We build control cabinets and need a power transformer that isolates the relay and contactor circuits from the supply.
It bolts to the cabinet's back panel behind our own fuses and runs day and night.

1. Volume is 20,000 a year, at a factory cost of no more than €75 each.
2. Supply is 240 or 480 V, 50 or 60 Hz, changed over on site with only a screwdriver. Output is 120 V at 1,000 VA, continuous.
3. At nominal supply, the output stays within 5% of 120 V from no load to full load. It must not fall below 102 V when contactors pulling in briefly draw 25 A.
4. Efficiency at full load is at least 93%.
5. It runs in still cabinet air at up to 40 °C, with no fan.
6. Our safety rules ask for 8.9 mm over surfaces between supply and output windings, and 7.3 mm from the supply winding to earthed metal. Both must pass a 2.5 kV test.
7. The panel is already drilled for four M6 screws, 109 mm apart along the unit and 111 mm across it. The supply's earth wire ends in an M5 lug.
8. The room is 180 mm long, 150 mm wide and 130 mm high off the panel. One fitter lifts the unit, so it weighs no more than 11 kg.
9. Wires arrive bare or in ring lugs for No. 8 screws, up to 11.1 mm wide. A connection must stand a 60 N pull on the wire, 150 N of push from the screwdriver and 1.8 N m of tightening.
10. Bare connections are acceptable inside the cabinet, but a clip-on touch guard must be able to be added later.

**Design reasoning**

## What 1,000 VA and a contactor's pull ask for

Full load is 1,000/120 = 8.3 A out. Two equal primary halves of 240 V each, in series or in parallel, cover both supplies. Each half carries about 2.2 A either way.

The 25 A draw is the harder electrical case. If the output idles at 125 V, it may lose 23 V, so the impedance must stay below 23/25 = 0.9 Ω. That governs how the windings lie.

## A core that fits the room

I choose a scrapless E-I core, 133.2 mm wide, with a 44.4 mm centre leg and an 82 mm stack. With 222 turns per half, flux density at 50 Hz is 240/(4.44 × 50 × 222 × 0.0444 × 0.082) = 1.34 T, or about 1.4 T allowing for the gaps between sheets. At 60 Hz it is a sixth lower.

| Alternative, at the brief's limits | Why it loses |
|---|---|
| 114 mm core, stack lengthened to 102 mm so that it and two 39 mm terminal blocks reach 180 mm | Its smaller window raises current density to about 4.4 A/mm². Loss passes 80 W and efficiency drops below 93% |
| 150 mm core | Weld beads on its flanks take it past 150 mm |
| Same core at 1.1 T in the steel | The stack grows to 104 mm. Length reaches 182 mm and mass passes 11 kg |

Cost decides the E-I form as well. Two E sheets are punched leg to leg, and the pieces from their windows are the I sheets.

## Windings over each other, not side by side

Side-by-side windings on a split bobbin isolate easily. Their leakage reactance, though, is about 2π·50 × 4π·10⁻⁷ × 116² × 0.33 × (22/22) = 1.8 Ω. At 25 A that is over 40 V, which can pull the output below 102 V.

With the secondary wound over the primary, the leakage path shrinks to about 6.5 mm over a 58 mm length, and reactance falls to 0.2 Ω.

- **Primary halves:** 222 turns of 0.9 mm wire each, in four layers (inner) and five layers (outer), at 3.5 A/mm².
- **Secondary:** 116 turns of 1.8 mm wire in four layers, at 3.3 A/mm². Open output is 480 × 116/444 = 125 V, which allows for the drop under load.

Winding resistance, seen from the output, is 0.52 Ω at 20 °C and 0.72 Ω at 120 °C.

## Keeping 480 V away from the output

Tape fills a margin at each end of every winding: 2.5 mm on the inner primary, 7 mm on the outer and 2 mm on the secondary. A 0.8 mm barrier lies between primary and secondary. The surface path between them is 7 + 0.8 + 2 = 9.8 mm.

From primary to core, the shortest way is up a lead slot: 2.5 mm of margin, 1.75 mm of cheek and 4.2 mm across to the stack. With the bobbin pushed to one side, 8.1 mm remains.

## Connections that carry the screwdriver

A terminal block on top of the core would use the whole 130 mm height before any fixing. One row of eight on one end would put supply next to output. I put a block of four on each end, and one moulding serves both.

Each block hangs on two bolts through the I stack. A 150 N push acts 24.7 mm from the core, and heels bear 10.5 mm below the bolts. With the push on an end screw, the nearer bolt takes 68% of the pull: 0.68 × 150 × 24.7/10.5 = 240 N, which is little for a 10-32 screw.

The primary terminals run H1, H3, H2, H4. Two forked jumpers link the outer pairs for 240 V. Both go under the middle pair for 480 V. The screws are eased one turn and the jumpers slide out forwards.

Square washers, 10.9 mm in an 11.3 mm bay, stop a bare wire slipping out sideways. A groove behind the flange and a lug on each side of the neck take a touch guard.

## Materials and processes at 20,000 a year

| Piece | Material | Process and what it asks |
|---|---|---|
| E and I stacks | Electrical steel M270-35A, 0.35 mm | Progressive die, then TIG seams on the outer flanks only, so no weld closes a ring round a leg's flux |
| Base plate | Mild steel S235, 3 mm, painted | Compound die, rounded corners |
| Bobbin, terminal blocks | PBT-GF30 V0 | Injection moulding with slides, draft, even walls |
| Windings | Enamelled copper | Layer winding |
| Interlayer, barrier, margin tapes, wrap | Aramid paper, polyester mat, glass cloth | Wound on the coil, which needs round corners |
| Window liners, packing strips | Aramid paper and board | Steel-rule die, flat blanks |
| Terminals, jumpers | Brass C260, tinned | Stamping; a drawn collar gives the terminal three turns of thread |
| Labels | Polyester film | Steel-rule die |

Bought parts are the 8-32 terminal screws with captive washers, 10-32 × 4 in through bolts, lock nuts, washers, and the M5 earth stud with its nut and toothed washer.

## Order of assembly

1. Wind the coil on the bobbin, taping the margins before each winding. Press its long sides flat and gauge them.
2. Fit the window liners, lower the coil over the centre leg and drive in the packing strips.
3. Press on the I stack and weld both seams. Clinch the stud into the base and weld the core to it.
4. Test, impregnate with epoxy varnish under vacuum, and bake.
5. Push the terminals into the blocks and bolt the blocks on.
6. Solder the six leads, then fit jumpers, screws and earth hardware.
7. Test ratio, polarity and insulation, and apply the labels.

## Check against the brief

| Target | Verdict |
|---|---|
| €75 | Not costed; parts and labour must be priced before release. Scrapless sheets, one block moulding used twice and one terminal used eight times serve it |
| 240/480 V changeover by screwdriver | Met: four screws are eased and two jumpers moved |
| 120 V ± 5% | Met by calculation: 125.4 V open, 119.4 V at full load and 120 °C |
| 102 V at 25 A | Met by calculation: at least 106 V |
| 93% efficiency | Not yet shown: 50 W in hot copper and an estimated 20 W in iron give 93.5% into a resistive load. That is only 5 W inside the limit, so the iron loss must be measured. At a lower power factor it is less, and below 0.93 it misses; the buyer must say which load counts. With the copper at only 55 °C, the total is about 61 W |
| 40 °C still air | To be tested. An 80 K rise is estimated, against class 130 insulation, which leaves 10 K for the hottest spot. If that is exceeded, the insulation must be of a higher class |
| 8.9 and 7.3 mm over surfaces | Met: 9.8 and 8.1 mm |
| 2.5 kV | To be tested |
| Panel holes, earth lug | Met: four 7 × 14 mm slots on 109 × 111 mm centres, and an M5 stud |
| 180 × 150 × 130 mm | Met: 160 × 135 × 115 mm |
| 11 kg | Met: about 9.6 kg |
| Lugs 11.1 mm wide | Met: bays are 11.3 mm |
| 60 N, 150 N, 1.8 N m | To be tested |
| Touch guard | Groove and lugs provided; the guard is still to be drawn and its fit to be tested |

These weak spots stay open:

- The through bolts end almost over the panel screws on the output side. Those two screws need a spanner, not a straight driver; I have to ask the buyer whether that suits.
- Where they pass the end of the barrier between them, two jumpers set for 240 V stand 6.4 mm apart, but sideways play can bring them to 5.9 mm. If the buyer's rules ask for more here, the jumpers' legs must be narrower, and so must the terminals' tails behind them, which are only 6.6 mm apart.
- Low impedance also means a high fault current. With the coil hot, a shorted output draws about 125/0.75 = 170 A, and more when cold, until the cabinet's fuse clears it. That fuse's breaking capacity is yet to be confirmed by the buyer.

design.py (build123d, millimetres) builds the pieces and their assembly, and ends with product, the parts list, where each made piece names the folder of its shop programs. Its other words: bodies: what moves as one, the first standing still; joins: how the copies of a body hold; joints: a tree, each at 0 in the pose drawn; after: joints that move first; holds_by: the pair that keeps a setting, or hand, or load; stops: copies that meet at the end of a range; couples: gears, screws, belts and cables; order: each copy with the way it comes from, and how far; show: about six seconds of the product at work; stands: false if it is held, hung or bolted down; mounted: what a wall, door or bench holds; comes_out: pulls right out; in_place: wound, tied or threaded where it sits; carries: the load of its use; yearly: how many are made in a year; spec: the ratings, loads, sizes and flows of such a product; tools: tool points with their payload; harnesses: wires and cables with their ends, holds and runs, cut to length.

FILE: design.py
"""Open-frame control transformer, 1000 VA, 240/480 V to 120 V, 50/60 Hz.
It works inside a cabinet, behind the cabinet's fuses: time-delay, 5 A at 480 V or 10 A at 240 V in, and 10 A out."""
from itertools import accumulate, pairwise
from math import copysign, pi, radians, tan

from build123d import *


PLAY = 0.1

# Base plate
BASE_L, BASE_W, BASE_T, BASE_R = 138, 135, 3, 1.5
SLOT_L, SLOT_W, SLOT_PITCH = 14, 7, (109, 111)  # for M6 or 1/4 in panel screws
NOTCH_L, NOTCH_DEEP = 24, 12  # parts the two welds of a side
STUD_AT, STUD_D, STUD_L = (-61, 41), 5, 15  # clinch stud for the supply's earth lug
EARTH_NUT_AF, EARTH_NUT_H = 8, 4.7
TOOTHED_WASHER, TEETH = (5.3, 10, 0.6), 8  # lies under the lug and bites through the paint

# Core: scrapless lamination EI 133.2
TONGUE, STACK, SHEET = 44.4, 82, 0.35  # the stacks are drawn solid
LEG = TONGUE / 2
CORE_W, E_H, WINDOW_H = 6 * LEG, 4 * LEG, 3 * LEG
CORE_HOLE, BOLT_PITCH = 6, 5 * LEG
SEAM_W, SEAM_PROUD, FOOT_SEAM_H = 7, 0.6, 3  # the weld beads are drawn as lips of the sheets
JOINT_Z = BASE_T + E_H
BOLT_Z, CORE_TOP = JOINT_Z + LEG / 2, JOINT_Z + LEG

# Coil on an EI 133.2 bobbin
BORE_L, BORE_W, BORE_R, BORE_DRAFT = STACK + 0.7, TONGUE + 0.4, 0.5, 0.5  # at the waist
COIL_H, CHEEK_T, LEAD_SLOT = 65.5, 1.75, 3.2
PAPER_H = COIL_H - 2 * CHEEK_T
MARGIN = {"inner primary": 2.5, "outer primary": 7, "secondary": 2}
SLEEVE = {"inner primary": 1.6, "outer primary": 1.6, "secondary": 2.6}  # across the PTFE sleeves on the wire's ends
LEAD_BUILD = {"inner primary": 4.7, "outer primary": 9, "secondary": 16}  # how far from the bore they come out
BELLY = 0.14  # the turns cross at the coil's ends, which bow out by this share of their build; the sides are pressed flat
THICK = {"tube": 1.6, "inner primary": 4, "interlayer": 0.25, "outer primary": 5, "barrier": 0.8, "secondary": 7.7, "wrap": 0.4}
BUILD = dict(zip(THICK, pairwise(accumulate(THICK.values(), initial=0))))  # from and to, outward from the bore
WRAP_LAP = 26  # the wrap's ends overlap under the secondary block
LINER_L, LINER_T, LINER_R, LINER_LIP = STACK + 4, 0.25, 0.5, 21  # it stands out past the sheets' edges
PACKING_L, PACKING_W, PACKING_T, PACKING_R = 80, 60, 2, 3  # 1 to 3 thick to suit the coil; only 2 is drawn
PACKING_NOSE = 25, 10  # length of its taper, width at the tip
COIL_Z = BASE_T + LEG + LINER_T + COIL_H / 2
HZ, WATTS_LOST = 50, 61
# Each half of the primary, at 1.4 T: the inner in four layers of 56, the outer in five of 45; 0.99 over the enamel
HALF_VOLTS, HALF_TURNS, HALF_WIRE, HALF_AMPS = 240, 222, 0.9, 2.2
OUT_VOLTS, OUT_TURNS, OUT_WIRE, OUT_AMPS = 120, 116, 1.8, 8.3  # four layers of 29; 1.91 over the enamel; 125 V off load

# Terminal block: x from the core's face, z from the bolts' axis
DRAFT = 0.6
LEAN = tan(radians(DRAFT))
FLANGE_W, FLANGE_T, FLANGE_Z, BOLT_HOLE = 124, 3, (-6, 10), 5.3
HEEL_Z, HEEL_Y, GUSSET_X = -10.5, (24, 55), 13  # heels bear low on the core against a screwdriver's push
SWELL_T, SPOT_FACE, BOLT_SEAT = 1.5, 11.6, 3.8  # the flange swells between its bolts' seats
SPARE_HOLES = (39.7, 3.2), (47.6, 1.6)  # ends of a slot for the bolts of the EI 95 and EI 114 frames
BLOCK_W, BLOCK_X, BLOCK_Z = 57, (16, 39), (-4, 12)
NECK_Z, WALL = (1, 9.5), 2
GROOVE_W, GROOVE_DEEP = 3.5, 4.5  # behind the flange, for a touch guard's tongue of 1.5
LUG_X, LUG_Z, LUG_PROUD = (7, 12.5), 4, 1  # the guard snaps under a lug on each side of the neck
RECESS_X, RECESS_W, RECESS_DEEP, NICK_R = 10, 48, 0.5, 0.8
BAYS, PITCH, BAY_W, SCALLOP = 4, 13.6, 11.3, (12.8, 12.3)  # a bay takes a No. 8 ring lug 11.1 across
BAY_X, SCREW_X, MOUTH_X = BLOCK_X[0] + WALL, 24.7, 32
MOUTH_W, MOUTH_Z, FLOOR_SLOT = 12.4, (-2.8, 6.8), 5.4
LINK_NOTCH_X, LINK_NOTCH_Z = 36.5, (3.5, 10)  # lets a jumper pass round a barrier
SEAT_X = BAY_X - 2.5  # the seat runs in under the bay's back wall, which holds the terminal's heel down
SEAT_W, CHAMBER_W, CHAMBER_R, DECK_Z, DECK_HOLE = 11, 8.2, 1.8, (0.25, 2.5), 4.8  # under the terminal
BAY_Y = [(k - (BAYS - 1) / 2) * PITCH for k in range(BAYS)]

# Terminal and jumper: x from the screw's axis
TERMINAL_T, TERMINAL_Z, CORNER_R = 1.5, 4.9, 0.75
TERMINAL_TOP = TERMINAL_Z + TERMINAL_T
PAD_X = SEAT_X - SCREW_X, 6
PAD_W = SEAT_W - PLAY, SEAT_W - PLAY + 2 * LEAN * (PAD_X[1] - PAD_X[0])
BARB_X, BARB_L, BARB_H = -5.5, 2, 0.3  # a barb on each edge keeps the terminal in while its screw is out
TAIL_X, TAIL_W, TAIL_DROP, BEND_R = LINK_NOTCH_X - SCREW_X, 7, 4.8, 1.2
BEND_X = TAIL_X - TERMINAL_T - BEND_R
HOOK_X = 3.5  # the tail turns back under the deck, which holds the pad's front down
EYE_W, EYE_R, EYE_RISE = 2.2, 0.75, 0.8  # the solder eye runs through the tail's lower bend and this far up its front
COLLAR_H = 0.9  # gives the thread three full turns
JUMPER_T, JUMPER_LEG, JUMPER_BRIDGE = 0.8, 7.2, 2.3  # narrow legs keep two jumpers 6.4 apart past a barrier's end
FORK_X, FORK_W, FORK_GAP = (-5.5, 6), 10.8, 4.7  # a fork fills its bay, so that a wire lies flat on it
JUMPER_X = FORK_X[0], BLOCK_X[1] - SCREW_X

# Screws: 8-32 UNC at the terminals, 10-32 UNF through the core
THREAD_PITCH = 0.794
SCREW_D, SCREW_L, SCREW_HEAD = 4.17, 11.1, (8.2, 2.9)
SHANK_D, SHANK_L = 3.6, 1.05  # the thread is rolled up below the washer and keeps it captive
CLAMP_W, CLAMP_T, CLAMP_R = 10.9, 1, 0.8  # square: it leaves no way for a wire beside the barriers
BOLT_D, BOLT_L, BOLT_THREAD, BOLT_HEAD = 4.83, 101.6, 38, (9.1, 3.5)
NUT_AF, NUT_HEX_H, NUT_H = 9.5, 4, 5.9
WASHER, LOCK_WASHER = (5.3, 10, 1), (5.6, 8.8, 1.6)  # bore, outside, thickness

# Labels
LABEL_W, LABEL_T, LABEL_R, RATING_L, HAZARD_L, HAZARD_Z = 25, 0.1, 0.5, 76, 63.5, 56


def span(u, v):
    """A rectangle between two pairs of coordinates, as its corners."""
    return [(u[0], v[0]), (u[1], v[0]), (u[1], v[1]), (u[0], v[1])]


def about(width):
    return -width / 2, width / 2


def make_base_plate():
    with BuildPart() as plate:
        with BuildSketch() as outline:
            Rectangle(BASE_L, BASE_W)
            with GridLocations(0, BASE_W, 1, 2):
                Rectangle(NOTCH_L, 2 * NOTCH_DEEP, mode=Mode.SUBTRACT)
            fillet(outline.vertices(), BASE_R)
            with GridLocations(*SLOT_PITCH, 2, 2):
                SlotOverall(SLOT_L, SLOT_W, mode=Mode.SUBTRACT)
            with Locations(STUD_AT):
                Circle(STUD_D / 2, mode=Mode.SUBTRACT)
        extrude(amount=BASE_T)
    return plate.part


def seam_lips(z, rise, proud):
    """Half a weld bead on each flank of a lamination, fullest at height z."""
    flank = CORE_W / 2
    with BuildSketch() as lips:
        with BuildLine():
            Polyline((flank, z + rise), (flank, z), (flank + proud, z))
            TangentArc((flank + proud, z), (flank, z + rise), tangent=(0, rise))
        make_face()
        mirror(about=Plane.YZ)
    return lips.sketch


def make_e_stack():
    with BuildPart() as stack:
        with BuildSketch(Plane.YZ):
            Rectangle(CORE_W, E_H, align=(Align.CENTER, Align.MIN))
            add(seam_lips(E_H, -SEAM_W / 2, SEAM_PROUD))
            add(seam_lips(0, FOOT_SEAM_H, (BASE_W - CORE_W) / 2))
            with Locations((0, E_H - WINDOW_H / 2)), GridLocations(TONGUE + LEG, 0, 2, 1):
                Rectangle(LEG, WINDOW_H, mode=Mode.SUBTRACT)
            with Locations((0, LEG / 2)), GridLocations(BOLT_PITCH, 0, 2, 1):
                Circle(CORE_HOLE / 2, mode=Mode.SUBTRACT)
        extrude(amount=STACK / 2, both=True)
    return stack.part


def make_i_stack():
    with BuildPart() as stack:
        with BuildSketch(Plane.YZ):
            Rectangle(CORE_W, LEG)
            add(seam_lips(-LEG / 2, SEAM_W / 2, SEAM_PROUD))
            with GridLocations(BOLT_PITCH, 0, 2, 1):
                Circle(CORE_HOLE / 2, mode=Mode.SUBTRACT)
        extrude(amount=STACK / 2, both=True)
    return stack.part


def girth(build):
    """The coil's outline at a build over its bore. The tube's ends are ridged, for the draft of its slides."""
    x, y = BORE_L / 2 - BORE_R, BORE_W / 2 - BORE_R
    with BuildSketch() as outline:
        with BuildLine():
            for side in (-1, 1):
                end = (side * x, -y), (side * (x + BELLY * build), 0), (side * x, y)
                if build > THICK["tube"]:
                    ThreePointArc(*end)
                else:
                    Polyline(*end)
                Line((-x, side * y), (x, side * y))
        make_face()
        offset(amount=BORE_R + build)
    return outline.sketch


def coil_layer(name, height):
    inside, outside = BUILD[name]
    with BuildPart() as layer:
        with BuildSketch():
            add(girth(outside))
            add(girth(inside), mode=Mode.SUBTRACT)
        extrude(amount=height / 2, both=True)
    return layer.part


def winding(name):
    return coil_layer(name, PAPER_H - 2 * MARGIN[name])


def make_inner_primary():
    return winding("inner primary")


def make_interlayer():
    return coil_layer("interlayer", PAPER_H)


def make_outer_primary():
    return winding("outer primary")


def make_barrier():
    return coil_layer("barrier", PAPER_H)


def make_secondary():
    return winding("secondary")


def make_outer_wrap():
    outside = BUILD["wrap"][1]
    with BuildPart() as wrap:
        add(coil_layer("wrap", COIL_H))
        with BuildSketch():
            add(girth(outside + THICK["wrap"]))
            add(girth(outside), mode=Mode.SUBTRACT)
            Polygon(span((0, STACK), about(WRAP_LAP)), align=None, mode=Mode.INTERSECT)
        extrude(amount=COIL_H / 2, both=True)
    return wrap.part


def lead_out(name, side, y):
    """Where an end of a winding leaves the coil, bedded in its margin tape."""
    build = LEAD_BUILD[name]
    return name, side * (BORE_L / 2 + build + BELLY * build * (1 - (2 * y / BORE_W) ** 2)), y


# Each lead: its winding, where it leaves it, and its terminal. The primary runs H1, H3, H2, H4;
# the two middle terminals of the secondary block are spare tie points.
LEADS = {"H1": (*lead_out("inner primary", -1, BAY_Y[3]), 1), "H3": (*lead_out("outer primary", -1, BAY_Y[2]), 2),
         "H2": (*lead_out("inner primary", -1, BAY_Y[1]), 3), "H4": (*lead_out("outer primary", -1, BAY_Y[0]), 4),
         "X1": (*lead_out("secondary", 1, BAY_Y[3]), 8), "X2": (*lead_out("secondary", 1, BAY_Y[0]), 5)}


def lead_ways(names, width):
    """A slot outward from each lead of these windings."""
    with BuildSketch() as ways:
        with Locations([(x + copysign((LEG - SLEEVE[name]) / 2 - PLAY, x), y) for name, x, y, _ in LEADS.values() if name in names]):
            SlotOverall(LEG, width)
    return ways.sketch


def margin_tape(name):
    """Built up to a winding's depth before it is wound, so that the end turns lean on it"""
    with BuildPart() as tape:
        add(coil_layer(name, MARGIN[name]))
        extrude(lead_ways([name], SLEEVE[name] + 2 * PLAY), amount=MARGIN[name], both=True, mode=Mode.SUBTRACT)
    return tape.part


def make_inner_margin():
    return margin_tape("inner primary")


def make_outer_margin():
    return margin_tape("outer primary")


def make_secondary_margin():
    return margin_tape("secondary")


def winding_room():
    """All that lies between the bobbin's cheeks, which have draft toward both sides."""
    wide = PAPER_H / 2 + LEAN * CORE_W
    with BuildPart() as room:
        with BuildSketch(Plane.YZ):
            Polygon((0, -PAPER_H / 2), (CORE_W, -wide), (CORE_W, wide), (0, PAPER_H / 2), align=None)
            mirror(about=Plane.YZ)
        extrude(amount=CORE_W, both=True)
        extrude(girth(THICK["tube"]), amount=COIL_H, both=True, mode=Mode.SUBTRACT)
    return room.part


def make_bobbin():
    with BuildPart() as bobbin:
        extrude(girth(BUILD["wrap"][0]), amount=COIL_H / 2, both=True)
        add(winding_room(), mode=Mode.SUBTRACT)
        with BuildSketch():
            RectangleRounded(BORE_L, BORE_W, BORE_R)
        extrude(amount=COIL_H / 2, both=True, taper=-BORE_DRAFT, mode=Mode.SUBTRACT)
        # Slots for the leads, open to the rim, under the terminal blocks
        with BuildSketch(Plane.XY.offset(COIL_H / 2)):
            add(lead_ways(MARGIN, LEAD_SLOT))
        extrude(amount=-CHEEK_T, mode=Mode.SUBTRACT)
    return bobbin.part


def make_window_liner():
    """A channel that lines a window's floor, outer leg and roof"""
    with BuildPart() as liner:
        with BuildSketch(Plane.YZ):
            RectangleRounded(2 * LINER_LIP, WINDOW_H, LINER_R + LINER_T)
            RectangleRounded(2 * (LINER_LIP - LINER_T), WINDOW_H - 2 * LINER_T, LINER_R, mode=Mode.SUBTRACT)
            split(bisect_by=Plane.YZ)
        extrude(amount=LINER_L / 2, both=True)
    return liner.part


def packing_corners():
    taper, tip = PACKING_NOSE
    half = [(PACKING_L / 2, PACKING_W / 2), (taper - PACKING_L / 2, PACKING_W / 2), (-PACKING_L / 2, tip / 2)]
    return half + [(x, -y) for x, y in reversed(half)]


def make_packing_strip():
    """Driven nose first between the coil and an outer leg's liner"""
    with BuildPart() as strip:
        with BuildSketch() as outline:
            Polygon(packing_corners(), align=None)
            fillet(outline.vertices(), PACKING_R)
        extrude(amount=PACKING_T)
    return strip.part


def bays():
    """The room between the barriers, hollowed beside the screws."""
    top = BLOCK_Z[1]
    with BuildPart() as room:
        with BuildSketch(Plane.XY.offset(TERMINAL_TOP)), GridLocations(0, PITCH, 1, BAYS):
            Polygon(span((BAY_X, BLOCK_X[1]), about(BAY_W)), align=None)
        extrude(amount=top - TERMINAL_TOP, taper=-DRAFT)
        with BuildSketch(Plane.XY.offset(top)), Locations((SCREW_X, 0)), GridLocations(0, PITCH, 1, BAYS):
            SlotOverall(*SCALLOP)
        extrude(amount=TERMINAL_TOP - top, taper=DRAFT)
    return room.part


def seats():
    """The room for each terminal's pad and collar"""
    with BuildPart() as room:
        with BuildSketch(Plane.YZ.offset(SEAT_X)), GridLocations(PITCH, 0, BAYS, 1):
            Polygon(span(about(SEAT_W), (TERMINAL_Z, TERMINAL_TOP)), align=None)
        extrude(amount=MOUTH_X - SEAT_X, taper=-DRAFT)
        with BuildSketch(Plane.YZ.offset(MOUTH_X)), Locations((0, DECK_Z[1])), GridLocations(PITCH, 0, BAYS, 1):
            RectangleRounded(CHAMBER_W, TERMINAL_TOP - DECK_Z[1], CHAMBER_R, align=(Align.CENTER, Align.MIN))
        extrude(amount=BAY_X - MOUTH_X, taper=DRAFT)
    return room.part


def make_terminal_block():
    (back, front), (bottom, top), (under, shelf), (low, high) = BLOCK_X, BLOCK_Z, NECK_Z, FLANGE_Z
    groove_x, crest = FLANGE_T + GROOVE_W, FLANGE_T + SWELL_T
    with BuildPart() as block:
        # Neck, on gussets, and body
        with BuildSketch(Plane.XZ):
            Polygon((FLANGE_T, HEEL_Z), (GUSSET_X, under), (back - LEAN * (under - bottom), under), (back, bottom),
                    (front, bottom), (front, top), (back, top), (back, shelf), (FLANGE_T, shelf), align=None)
        extrude(amount=BLOCK_W, both=True)
        with BuildSketch(Plane.YZ.offset(FLANGE_T)):
            Rectangle(BLOCK_W, BLOCK_W)
        extrude(amount=front, taper=DRAFT, mode=Mode.INTERSECT)
        # Pockets core the neck out from below and leave a gusset under each barrier
        for reach, roof in ((0, GUSSET_X), under), ((groove_x + WALL, SEAT_X - 1.2), shelf - WALL):
            with BuildSketch(Plane.XY.offset(HEEL_Z)), GridLocations(0, PITCH, 1, BAYS):
                Polygon(span(reach, about(PITCH - WALL)), align=None)
            extrude(amount=roof - HEEL_Z, taper=DRAFT, mode=Mode.SUBTRACT)
        with BuildSketch(Plane.XZ):
            Polygon((FLANGE_T, HEEL_Z), (GUSSET_X, under), (FLANGE_T, low), align=None)
        extrude(amount=BAY_Y[-1], both=True, mode=Mode.SUBTRACT)
        # Groove, recess, nicks and lugs that hold a touch guard
        with BuildSketch(Plane.XY.offset(shelf)):
            Polygon(span((FLANGE_T, groove_x), about(FLANGE_W)), align=None)
        extrude(amount=-GROOVE_DEEP, taper=DRAFT, mode=Mode.SUBTRACT)
        with BuildSketch(Plane.XY.offset(shelf)):
            Polygon(span((groove_x - 1, RECESS_X), about(RECESS_W)), align=None)
        extrude(amount=-RECESS_DEEP, mode=Mode.SUBTRACT)
        with BuildSketch(Plane.XY.offset(shelf)), Locations((back, 0)), GridLocations(0, PITCH, 1, BAYS - 1):
            Circle(NICK_R)
        extrude(amount=top - shelf, mode=Mode.SUBTRACT)
        with BuildSketch(Plane.YZ.offset(LUG_X[0])):
            root = BLOCK_W / 2 - 0.2
            Polygon((root, LUG_Z), (BLOCK_W / 2 + LUG_PROUD, LUG_Z), (root, shelf), align=None)
            mirror(about=Plane.YZ)
        extrude(amount=LUG_X[1] - LUG_X[0])
        # Flange
        with BuildSketch(Plane.YZ):
            Polygon(span(about(FLANGE_W), FLANGE_Z), align=None)
            Polygon((HEEL_Y[0] - 1, low), (HEEL_Y[0], HEEL_Z), (HEEL_Y[1], HEEL_Z), (FLANGE_W / 2, low), align=None)
            mirror(about=Plane.YZ)
        extrude(amount=FLANGE_T)
        with BuildSketch(Plane.XZ):
            Polygon((FLANGE_T, low), (crest - 0.2, low + 1), (crest, LUG_Z), (crest - 0.2, high - 1), (FLANGE_T, high), align=None)
        extrude(amount=BOLT_PITCH / 2, both=True)
        with BuildSketch(Plane.YZ.offset(BOLT_SEAT)) as spots, GridLocations(BOLT_PITCH, 0, 2, 1):
            Circle(SPOT_FACE / 2)
        extrude(amount=SWELL_T, mode=Mode.SUBTRACT)
        extrude(spots.sketch, amount=-BOLT_SEAT)
        with BuildSketch(Plane.YZ):
            with GridLocations(BOLT_PITCH, 0, 2, 1):
                Circle(BOLT_HOLE / 2)
            for side in (-1, 1):
                inner, outer = (Vector(side * y, z) for y, z in SPARE_HOLES)
                SlotCenterPoint((inner + outer) / 2, outer, BOLT_HOLE)
        extrude(amount=crest, mode=Mode.SUBTRACT)
        add(bays(), mode=Mode.SUBTRACT)
        # Mouths for the solder tails, with a slot in the floor for each lead and screw tip
        with BuildSketch(Plane.YZ.offset(front)), GridLocations(PITCH, 0, BAYS, 1):
            Polygon(span(about(MOUTH_W), MOUTH_Z), align=None)
        extrude(amount=MOUTH_X - front, taper=DRAFT, mode=Mode.SUBTRACT)
        with BuildSketch(Plane.YZ.offset(front)), GridLocations(PITCH, 0, BAYS, 1):
            Polygon(span(about(FLOOR_SLOT), (bottom - 1, bottom + WALL + 1)), align=None)
        extrude(amount=SCREW_X - FLOOR_SLOT / 2 - front, taper=DRAFT, mode=Mode.SUBTRACT)
        add(seats(), mode=Mode.SUBTRACT)
        # Room under the deck for the terminal's hook
        with BuildSketch(Plane.YZ.offset(MOUTH_X)), GridLocations(PITCH, 0, BAYS, 1):
            Polygon(span(about(SEAT_W), (bottom + WALL, DECK_Z[0])), align=None)
        extrude(amount=BAY_X - MOUTH_X, taper=DRAFT, mode=Mode.SUBTRACT)
        # The screw passes through the deck and so pins its terminal against a wire's pull
        with BuildSketch(Plane.XY.offset(TERMINAL_Z)), Locations((SCREW_X, 0)), GridLocations(0, PITCH, 1, BAYS):
            Circle(DECK_HOLE / 2)
        extrude(amount=bottom - TERMINAL_Z, mode=Mode.SUBTRACT)
        # Notch for the jumpers, under the barriers' noses
        with BuildSketch(Plane.XZ):
            Polygon(span((LINK_NOTCH_X, front), LINK_NOTCH_Z), align=None)
        extrude(amount=BAY_Y[-1], both=True, mode=Mode.SUBTRACT)
    return block.part


def barb():
    """Foot, point and root of the barb on a terminal's edge."""
    foot, root = (PAD_W[0] / 2 + LEAN * (x - PAD_X[0]) for x in (BARB_X - BARB_L, BARB_X))
    return (BARB_X - BARB_L, foot), (BARB_X, root + BARB_H), (BARB_X + BARB_H, root)


def make_terminal():
    (heel, shoulder), (narrow, wide) = PAD_X, PAD_W
    knee = BEND_R - TAIL_DROP
    with BuildPart() as terminal:
        with BuildSketch() as pad:
            Polygon((heel, -narrow / 2), (shoulder, -wide / 2), (shoulder, wide / 2), (heel, narrow / 2), align=None)
            Polygon(span((0, BEND_X), about(TAIL_W)), align=None)
            fillet([v for v in pad.vertices() if v.X < shoulder + 1], CORNER_R)
            Polygon((BARB_X, 0), *reversed(barb()), align=None)
            mirror(about=Plane.XZ)
        extrude(amount=TERMINAL_T)
        # Tail, bent down and back into a hook
        with BuildSketch(Plane.XZ), Locations((0, -TAIL_DROP / 2)):
            RectangleRounded(2 * TAIL_X, TAIL_DROP + 2 * TERMINAL_T, BEND_R + TERMINAL_T)
            RectangleRounded(2 * (TAIL_X - TERMINAL_T), TAIL_DROP, BEND_R, mode=Mode.SUBTRACT)
            split(bisect_by=Plane.YZ.offset(HOOK_X))
        extrude(amount=TAIL_W / 2, both=True)
        # Solder eye, well below the face on which jumpers and lugs slide
        with BuildSketch(Plane.XY.offset(knee)), Locations((BEND_X - EYE_R, 0)):
            RectangleRounded(TAIL_X, EYE_W, EYE_R, align=(Align.MIN, Align.CENTER))
        extrude(amount=-BEND_R - TERMINAL_T, mode=Mode.SUBTRACT)
        with BuildSketch(Plane.YZ.offset(TAIL_X)), Locations((0, knee)):
            RectangleRounded(EYE_W, 2 * EYE_RISE, EYE_R)
        extrude(amount=-TERMINAL_T, mode=Mode.SUBTRACT)
        # Drawn collar, tapped 8-32
        with BuildSketch():
            Circle((SCREW_D + TERMINAL_T) / 2)
        extrude(amount=-COLLAR_H)
        Hole(SCREW_D / 2)
    return terminal.part


def make_jumper():
    with BuildPart() as jumper:
        with BuildSketch() as outline:
            Polygon(span((JUMPER_X[1] - JUMPER_BRIDGE, JUMPER_X[1]), about(PITCH)), align=None)
            with GridLocations(0, PITCH, 1, 2):
                Polygon(span(JUMPER_X, about(JUMPER_LEG)), align=None)
                Polygon(span(FORK_X, about(FORK_W)), align=None)
                with Locations((FORK_X[0], 0)):
                    SlotCenterToCenter(-2 * FORK_X[0], FORK_GAP, mode=Mode.SUBTRACT)
            fillet([v for v in outline.vertices() if abs(v.X) > FORK_GAP / 2 + 1], JUMPER_T / 2)
        extrude(amount=JUMPER_T)
    return jumper.part


def make_clamp_washer():
    with BuildPart() as washer:
        with BuildSketch():
            RectangleRounded(CLAMP_W, CLAMP_W, CLAMP_R)
        extrude(amount=CLAMP_T)
        Hole(SHANK_D / 2 + PLAY)
    return washer.part


def machine_screw(d, length, head_d, head_h, rim):
    """A domed head with a cross recess."""
    with BuildPart() as screw:
        with BuildSketch(Plane.XZ):
            with BuildLine():
                Polyline((0, head_h), (0, -length), (d / 2 - 0.5, -length), (d / 2, 0.5 - length),
                         (d / 2, 0), (head_d / 2, 0), (head_d / 2, rim))
                TangentArc((0, head_h), (head_d / 2, rim), tangent=(1, 0))
            make_face()
        revolve(axis=Axis.Z)
        for plane in (Plane.XZ, Plane.YZ):
            with BuildSketch(plane):
                Polygon((-0.6, 0.5), (0.6, 0.5), (0.6 * d, head_h), (-0.6 * d, head_h), align=None)
            extrude(amount=0.45, both=True, mode=Mode.SUBTRACT)
    return screw.part


def make_terminal_screw():
    with BuildPart() as screw:
        add(machine_screw(SCREW_D, SCREW_L, *SCREW_HEAD, rim=1.2))
        with BuildSketch():
            Circle(SCREW_D)
            Circle(SHANK_D / 2, mode=Mode.SUBTRACT)
        extrude(amount=-SHANK_L, mode=Mode.SUBTRACT)
    return screw.part


def make_through_bolt():
    return machine_screw(BOLT_D, BOLT_L, *BOLT_HEAD, rim=0.5)


def make_lock_nut():
    flat = NUT_AF / 2
    with BuildPart() as nut:
        with BuildSketch():
            RegularPolygon(flat, 6, major_radius=False)
        extrude(amount=NUT_H)
        with BuildSketch(Plane.XZ):
            Polygon((BOLT_D / 2, 0), (flat - 0.2, 0), (flat + 1, 0.6), (flat + 1, NUT_HEX_H - 0.6), (flat - 0.2, NUT_HEX_H),
                    (flat - 0.2, NUT_H - 0.8), (flat - 1, NUT_H), (BOLT_D / 2, NUT_H), align=None)
        revolve(axis=Axis.Z, mode=Mode.INTERSECT)
    return nut.part


def make_earth_stud():
    with BuildPart() as stud:
        Cylinder(STUD_D / 2, STUD_L, align=(Align.CENTER, Align.CENTER, Align.MIN))
        chamfer(stud.edges().sort_by(Axis.Z)[-1], 0.6)
    return stud.part


def make_earth_nut():
    with BuildPart() as nut:
        with BuildSketch():
            RegularPolygon(EARTH_NUT_AF / 2, 6, major_radius=False)
        extrude(amount=EARTH_NUT_H)
        Hole(STUD_D / 2)
    return nut.part


def make_washer(bore, outside, thickness):
    with BuildPart() as washer:
        with BuildSketch():
            Circle(outside / 2)
            Circle(bore / 2, mode=Mode.SUBTRACT)
        extrude(amount=thickness)
    return washer.part


def make_spring_washer():
    _, outside, thickness = LOCK_WASHER
    with BuildPart() as washer:
        add(make_washer(*LOCK_WASHER))
        with Locations(Location((outside / 2, 0, thickness / 2), (30, 0, 0))):  # the slanting split
            Box(outside / 2, 0.3, 4 * thickness, mode=Mode.SUBTRACT)
    return washer.part


def make_toothed_washer():
    _, outside, thickness = TOOTHED_WASHER
    with BuildPart() as washer:
        add(make_washer(*TOOTHED_WASHER))
        with PolarLocations(outside / 2, TEETH):  # the twisted teeth are drawn flat
            Box(2.4, 1.5, 2 * thickness, mode=Mode.SUBTRACT)
    return washer.part


def label(length):
    with BuildPart() as film:
        with BuildSketch():
            RectangleRounded(LABEL_W, length, LABEL_R)
        extrude(amount=LABEL_T)
    return film.part


def make_rating_label():
    return label(RATING_L)


def make_hazard_label():
    return label(HAZARD_L)


# Places: the primary block is on -x; its two jumpers put the halves in parallel, for 240 V
ENDS = [Rot(0, 0, 180), Rot(0, 0, 0)]
MARGINS = {name: [Pos(0, 0, COIL_Z + z) for z in about(PAPER_H - width)] for name, width in MARGIN.items()}
BLOCKS = [end * Pos(STACK / 2, 0, BOLT_Z) for end in ENDS]
TERMINALS = [block * Pos(SCREW_X, y, TERMINAL_Z) for block in BLOCKS for y in BAY_Y]
CLAMPS = [place * Pos(0, 0, TERMINAL_T + (JUMPER_T if k < BAYS else 0)) for k, place in enumerate(TERMINALS)]
BOLTS = [Pos(0, y, BOLT_Z) * Rot(0, 90, 0) for y in about(BOLT_PITCH)]
GRIP = STACK / 2 + BOLT_SEAT + WASHER[2]
EARTH_Z = list(accumulate((BASE_T, TOOTHED_WASHER[2], WASHER[2], LOCK_WASHER[2])))
SCREWS = dict(enumerate(("H1", "H3", "H2", "H4", "X2", "spare 1", "spare 2", "X1"), 1))  # by terminal
LINKED = {1: ("H1", "H3"), 2: ("H2", "H4")}  # by jumper
EASED, OPEN, OFF = 360, 5 * 360, 14 * 360  # a screw is backed off for a jumper, for a wire, and right out for a ring lug


def lead(net):
    """The winding's own wire, sleeved from the turns onward, rises through margin and cheek and runs under the block.
    Its end is stripped, hooked into the tail's eye and soldered once the blocks are on; the solder's bead is left out"""
    name, x, y, terminal = LEADS[net]
    wire, amps = (OUT_WIRE, OUT_AMPS) if name == "secondary" else (HALF_WIRE, HALF_AMPS)
    tail_x = copysign(STACK / 2 + SCREW_X + TAIL_X - TERMINAL_T, x)
    tail_z, radius = BOLT_Z + TERMINAL_Z - TAIL_DROP - TERMINAL_T / 2, 2.5 * SLEEVE[name]
    top, run_z = COIL_Z + PAPER_H / 2 - MARGIN[name], tail_z - 1 - max(radius, 5)
    way = [x, y, run_z], [tail_x, y, run_z]
    length = round(abs(tail_x - x) + tail_z - 1 - top - (4 - pi) * radius, 1)
    return {"name": f"Lead {net}", "after": "Lock nut-2",
            "ends": {"coil": {"on": f"{name.capitalize()} winding-1", "by": "lead", "at": [x, y, top], "out": [0, 0, 1]},
                     "tail": {"on": f"Terminal-{terminal}", "by": "solder", "at": [tail_x, y, tail_z], "out": [0, 0, -1]}},
            "runs": [{"via": ["coil", length, *way, "tail"], "dressed": True}],
            "wires": [[net, "coil.1", "tail.1", f"{pi * wire ** 2 / 4:.2f} mm2 black PTFE 600 V", amps]]}


def copies(name, count):
    return [f"{name}-{k + 1}" for k in range(count)]


if __name__ == "__main__":
    liner, packing = make_window_liner(), make_packing_strip()
    block, terminal, jumper = make_terminal_block(), make_terminal(), make_jumper()
    screw, clamp = make_terminal_screw(), make_clamp_washer()
    bolt, nut, washer, lock_washer = make_through_bolt(), make_lock_nut(), make_washer(*WASHER), make_spring_washer()
    assembly = Compound(children=[
        Pos(0, 0, 0) * make_base_plate(),  # Base plate-1
        Pos(0, 0, BASE_T) * make_e_stack(),  # E stack-1
        Pos(0, 0, BOLT_Z) * make_i_stack(),  # I stack-1
        Pos(0, 0, COIL_Z) * make_bobbin(),  # Bobbin-1
        Pos(0, 0, COIL_Z) * make_inner_primary(),  # Inner primary winding-1
        Pos(0, 0, COIL_Z) * make_interlayer(),  # Interlayer-1
        Pos(0, 0, COIL_Z) * make_outer_primary(),  # Outer primary winding-1
        Pos(0, 0, COIL_Z) * make_barrier(),  # Barrier-1
        Pos(0, 0, COIL_Z) * make_secondary(),  # Secondary winding-1
        Pos(0, 0, COIL_Z) * make_outer_wrap(),  # Outer wrap-1
        *[place * make_inner_margin() for place in MARGINS["inner primary"]],  # Inner margin tape
        *[place * make_outer_margin() for place in MARGINS["outer primary"]],  # Outer margin tape
        *[place * make_secondary_margin() for place in MARGINS["secondary"]],  # Secondary margin tape
        *[end * Pos(0, TONGUE - LINER_LIP, JOINT_Z - WINDOW_H / 2) * liner for end in ENDS],  # Window liner
        *[Pos(0, side * (TONGUE - LINER_T), COIL_Z) * Rot(side * 90, 0, 0) * packing for side in (-1, 1)],  # Packing strip
        *[place * block for place in BLOCKS],  # Terminal block
        *[place * terminal for place in TERMINALS],  # Terminal
        *[BLOCKS[0] * Pos(SCREW_X, y, TERMINAL_TOP) * jumper for y in (-PITCH, PITCH)],  # Jumper
        *[place * clamp for place in CLAMPS],  # Clamp washer
        *[place * Pos(0, 0, CLAMP_T) * screw for place in CLAMPS],  # Terminal screw
        *[place * Pos(0, 0, z) * washer for z in (-GRIP, GRIP - WASHER[2]) for place in BOLTS],  # Washer
        *[place * Pos(0, 0, -GRIP - LOCK_WASHER[2]) * lock_washer for place in BOLTS],  # Spring washer
        *[place * Pos(0, 0, -GRIP - LOCK_WASHER[2]) * Rot(180, 0, 0) * bolt for place in BOLTS],  # Through bolt
        *[place * Pos(0, 0, GRIP) * nut for place in BOLTS],  # Lock nut
        Pos(*STUD_AT, 0) * make_earth_stud(),  # Earth stud-1
        Pos(*STUD_AT, EARTH_Z[0]) * make_toothed_washer(),  # Toothed washer-1
        Pos(*STUD_AT, EARTH_Z[1]) * washer,  # Washer-5
        Pos(*STUD_AT, EARTH_Z[2]) * lock_washer,  # Spring washer-3
        Pos(*STUD_AT, EARTH_Z[3]) * make_earth_nut(),  # Earth nut-1
        Pos(0, 0, CORE_TOP) * make_rating_label(),  # Rating label-1
        Pos(0, -CORE_W / 2, HAZARD_Z) * Rot(90, 0, 0) * make_hazard_label(),  # Hazard label-1
    ])

UP, DOWN, LEFT, RIGHT, FRONT, BACK = [0, 0, 1], [0, 0, -1], [-1, 0, 0], [1, 0, 0], [0, -1, 0], [0, 1, 0]
LAYERS = ["Bobbin-1", "Inner primary winding-1", "Interlayer-1", "Outer primary winding-1", "Barrier-1",
          "Secondary winding-1", "Outer wrap-1"]
TAPES = {"Bobbin-1": copies("Inner margin tape", 2), "Interlayer-1": copies("Outer margin tape", 2),
         "Barrier-1": copies("Secondary margin tape", 2)}  # by the layer that they are wound on
SEMS = "pan head terminal screw 8-32 x 7/16 in with captive square washer"
PLATED = {"material": "zinc steel", "finish": "zinc steel"}

product = {
    "name": "Industrial control transformer, 1000 VA, 240/480 V to 120 V",
    "yearly": 20000,
    "pieces": {
        "Base plate": {"folder": "base_plate", "material": "mild steel S235", "finish": "#2a2426 paint"},
        "E stack": {"folder": "e_stack", "material": "electrical steel M270-35A", "finish": "#3a3b44 varnish"},
        "I stack": {"folder": "i_stack", "material": "electrical steel M270-35A", "finish": "#3a3b44 varnish"},
        "Bobbin": {"folder": "bobbin", "material": "PBT-GF30 V0", "finish": "#e6cd80 plastic"},
        "Inner primary winding": {"folder": "inner_primary", "material": "copper winding", "finish": "copper"},
        "Interlayer": {"folder": "interlayer", "material": "insulation winding", "finish": "#dcc47c plastic"},
        "Outer primary winding": {"folder": "outer_primary", "material": "copper winding", "finish": "copper"},
        "Barrier": {"folder": "barrier", "material": "insulation winding", "finish": "#dcc47c plastic"},
        "Secondary winding": {"folder": "secondary", "material": "copper winding", "finish": "copper"},
        "Outer wrap": {"folder": "outer_wrap", "material": "insulation winding", "finish": "#1d191e plastic"},
        "Inner margin tape": {"folder": "inner_margin", "material": "insulation winding", "finish": "#e8e2d0 plastic"},
        "Outer margin tape": {"folder": "outer_margin", "material": "insulation winding", "finish": "#e8e2d0 plastic"},
        "Secondary margin tape": {"folder": "secondary_margin", "material": "insulation winding", "finish": "#e8e2d0 plastic"},
        "Window liner": {"folder": "window_liner", "material": "aramid paper", "finish": "#2a2426 plastic"},
        "Packing strip": {"folder": "packing_strip", "material": "aramid paper", "finish": "#dcc47c plastic"},
        "Terminal block": {"folder": "terminal_block", "material": "PBT-GF30 V0", "finish": "black plastic"},
        "Terminal": {"folder": "terminal", "material": "brass C260", "finish": "tin",
                     "threads": [{"male": False, "d": SCREW_D, "pitch": THREAD_PITCH, "from": [0, 0, TERMINAL_T], "to": [0, 0, -COLLAR_H]}]},
        "Jumper": {"folder": "jumper", "material": "brass C260", "finish": "tin"},
        "Rating label": {"folder": "rating_label", "material": "polyester film", "finish": "white plastic"},
        "Hazard label": {"folder": "hazard_label", "material": "polyester film", "finish": "white plastic"},
        "Terminal screw": {"bought": SEMS, **PLATED,
                           "threads": [{"male": True, "d": SCREW_D, "pitch": THREAD_PITCH, "from": [0, 0, -SHANK_L], "to": [0, 0, -SCREW_L]}]},
        "Clamp washer": {"bought": SEMS, **PLATED},
        "Through bolt": {"bought": "round head machine screw 10-32 x 4 in", **PLATED,
                         "threads": [{"male": True, "d": BOLT_D, "pitch": THREAD_PITCH, "from": [0, 0, BOLT_THREAD - BOLT_L], "to": [0, 0, -BOLT_L]}]},
        "Lock nut": {"bought": "nylon-insert lock nut 10-32", **PLATED,
                     "threads": [{"male": False, "d": BOLT_D, "pitch": THREAD_PITCH, "from": [0, 0, 0], "to": [0, 0, NUT_H]}]},
        "Earth stud": {"bought": f"STUD M{STUD_D}x{STUD_L}"},
        "Earth nut": {"bought": f"ISO4032 M{STUD_D}"},
        "Toothed washer": {"bought": "toothed lock washer M5, DIN 6797 A, 5.3 x 10 x 0.6", **PLATED},
        "Washer": {"bought": "ISO7089 M5"},
        "Spring washer": {"bought": "spring lock washer M5, DIN 7980, square section, 5.1 x 8.8 x 1.6", **PLATED},
    },
    "bodies": {"frame": [], **{f"screw {net}": [f"Terminal screw-{k}"] for k, net in SCREWS.items()},
               **{f"clamp {net}": [f"Clamp washer-{k}"] for k, net in SCREWS.items()},
               **{f"jumper {k}": [f"Jumper-{k}"] for k in LINKED}},
    "joins": [
        ["I stack-1", "E stack-1", "weld"], ["E stack-1", "Base plate-1", "weld"],  # TIG seams on the outer flanks only
        *[[outer, inner, "glue"] for inner, outer in zip(LAYERS, LAYERS[1:])],
        *[[tape, layer, "glue"] for layer, tapes in TAPES.items() for tape in tapes],
        *[[name, other, "glue"] for name in copies("Window liner", 2) for other in ("E stack-1", "Bobbin-1")],
        *[[f"Packing strip-{k}", other, "glue"] for k in (1, 2) for other in ("Outer wrap-1", f"Window liner-{k}")],
        *[[f"Terminal-{k + 1}", f"Terminal block-{k // BAYS + 1}", "press"] for k in range(2 * BAYS)],  # by heel and barbs
        ["Earth stud-1", "Base plate-1", "press"],  # clinched; its flush, ribbed head is left out
        ["Rating label-1", "I stack-1", "glue"], ["Hazard label-1", "E stack-1", "glue"],
    ],
    "joints": [
        *[{"name": net, "type": "screw", "on": "frame", "moves": f"screw {net}", "at": list(CLAMPS[k - 1].position),
           "axis": UP, "pitch": THREAD_PITCH, "range": [0, OFF], "comes_out": True} for k, net in SCREWS.items()],
        # The captive washer rises with its screw; the barriers keep it from turning
        *[{"name": f"{net} lift", "type": "slide", "on": "frame", "moves": f"clamp {net}", "at": list(CLAMPS[k - 1].position),
           "axis": UP, "range": [0, OFF * THREAD_PITCH / 360], "comes_out": True} for k, net in SCREWS.items()],
        # For 480 V both jumpers are drawn out and pushed in again under H3 and H2; only the way out is a joint
        *[{"name": f"link {k}", "type": "slide", "on": "frame", "moves": f"jumper {k}", "at": list(CLAMPS[2 * k - 1].position),
           "axis": LEFT, "range": [0, 25], "comes_out": True, "after": dict.fromkeys(nets, EASED),
           "holds_by": [f"Clamp washer-{2 * k}", f"Jumper-{k}"]} for k, nets in LINKED.items()]],
    "couples": [{"follows": f"{net} lift", "drive": net, "ratio": THREAD_PITCH / 360,
                 "between": [f"Clamp washer-{k}", f"Terminal screw-{k}"]} for k, net in SCREWS.items()],
    "stops": [{"joint": net, "at": 0, "between": [f"Clamp washer-{k}", f"Terminal-{k}" if k > BAYS else f"Jumper-{(k + 1) // 2}"]}
              for k, net in SCREWS.items()],
    "harnesses": [lead(net) for net in LEADS],
    "order": [
        {"group": "coil", "steps": [
            {"put": LAYERS[:1]},
            *[{"put": [name], "in_place": "wound"} for inner, outer in pairwise(LAYERS) for name in (*TAPES.get(inner, ()), outer)],
            {"put": ["Window liner-1"], "from": FRONT, "travel": 30},
            {"put": ["Window liner-2"], "from": BACK, "travel": 30}]},
        {"group": "core", "steps": [
            {"put": ["E stack-1"]},
            {"put": ["@coil"], "from": UP, "travel": 80},
            {"put": copies("Packing strip", 2), "from": RIGHT, "travel": 110},
            {"put": ["I stack-1"], "from": UP, "travel": 20}]},
        {"group": "base", "steps": [{"put": ["Base plate-1"]}, {"put": ["Earth stud-1"], "from": DOWN, "travel": 20}]},
        {"put": ["@base"]},
        {"put": ["@core"], "from": UP, "travel": 20},
        {"group": "primary block", "steps": [
            {"put": ["Terminal block-1"]}, {"put": copies("Terminal", BAYS), "from": LEFT, "travel": 25}]},
        {"group": "secondary block", "steps": [
            {"put": ["Terminal block-2"]}, {"put": copies("Terminal", 2 * BAYS)[BAYS:], "from": RIGHT, "travel": 25}]},
        {"put": ["@primary block"], "from": LEFT, "travel": 40},
        {"put": ["@secondary block"], "from": RIGHT, "travel": 40},
        {"put": ["Washer-1", "Washer-2"], "from": LEFT, "travel": 40},
        {"put": copies("Spring washer", 2), "from": LEFT, "travel": 40},
        {"put": copies("Through bolt", 2), "from": LEFT, "travel": 135},
        {"put": ["Washer-3", "Washer-4"], "from": RIGHT, "travel": 40},
        {"put": copies("Lock nut", 2), "from": RIGHT, "travel": 40},
        {"put": copies("Jumper", 2), "from": LEFT, "travel": 25},
        *[{"put": [f"Terminal screw-{k + 1}", f"Clamp washer-{k + 1}"], "from": UP, "travel": 20} for k in range(2 * BAYS)],
        *[{"put": [name], "from": UP, "travel": 15} for name in ("Toothed washer-1", "Washer-5", "Spring washer-3", "Earth nut-1")],
        {"put": ["Rating label-1"], "from": UP, "travel": 10},
        {"put": ["Hazard label-1"], "from": FRONT, "travel": 10},
    ],
    "show": [{"move": {**dict.fromkeys(LEADS, OPEN), "X1": OFF, "X2": OFF}, "seconds": 2},
             {"move": {f"link {k}": 25 for k in LINKED}, "seconds": 1}, {"move": {f"link {k}": 0 for k in LINKED}, "seconds": 1},
             {"move": dict.fromkeys(LEADS, 0), "seconds": 2}],
    "stands": False, "mounted": ["Base plate-1"],
    "carries": [{"on": ["Terminal-5"], "newtons": 150}],  # the push of a screwdriver
    # volts is the primary's highest; amps and ka are the secondary's, at full load and shorted
    "spec": {"volts": 2 * HALF_VOLTS, "amps": OUT_AMPS, "hz": HZ, "ka": 0.2, "watts_lost": WATTS_LOST, "cooling": "AN", "ip": 0,
             "size": [160, 135, 115], "grams": 9600,
             "loads": [{"on": "Terminal-5", "newtons": 60, "way": way} for way in (RIGHT, UP)],  # pulls on a field wire
             "mates": [["E stack-1", "EI core 133"], ["Bobbin-1", "EI bobbin 133", [0, 0, COIL_Z - COIL_H / 2], DOWN],
                       ["Base plate-1", "holes {} x {}".format(*SLOT_PITCH)]],
             "swap": {"pull": UP, "grip": "I stack-1", "release": "four panel screws", "live": False, "tools": True}},
}
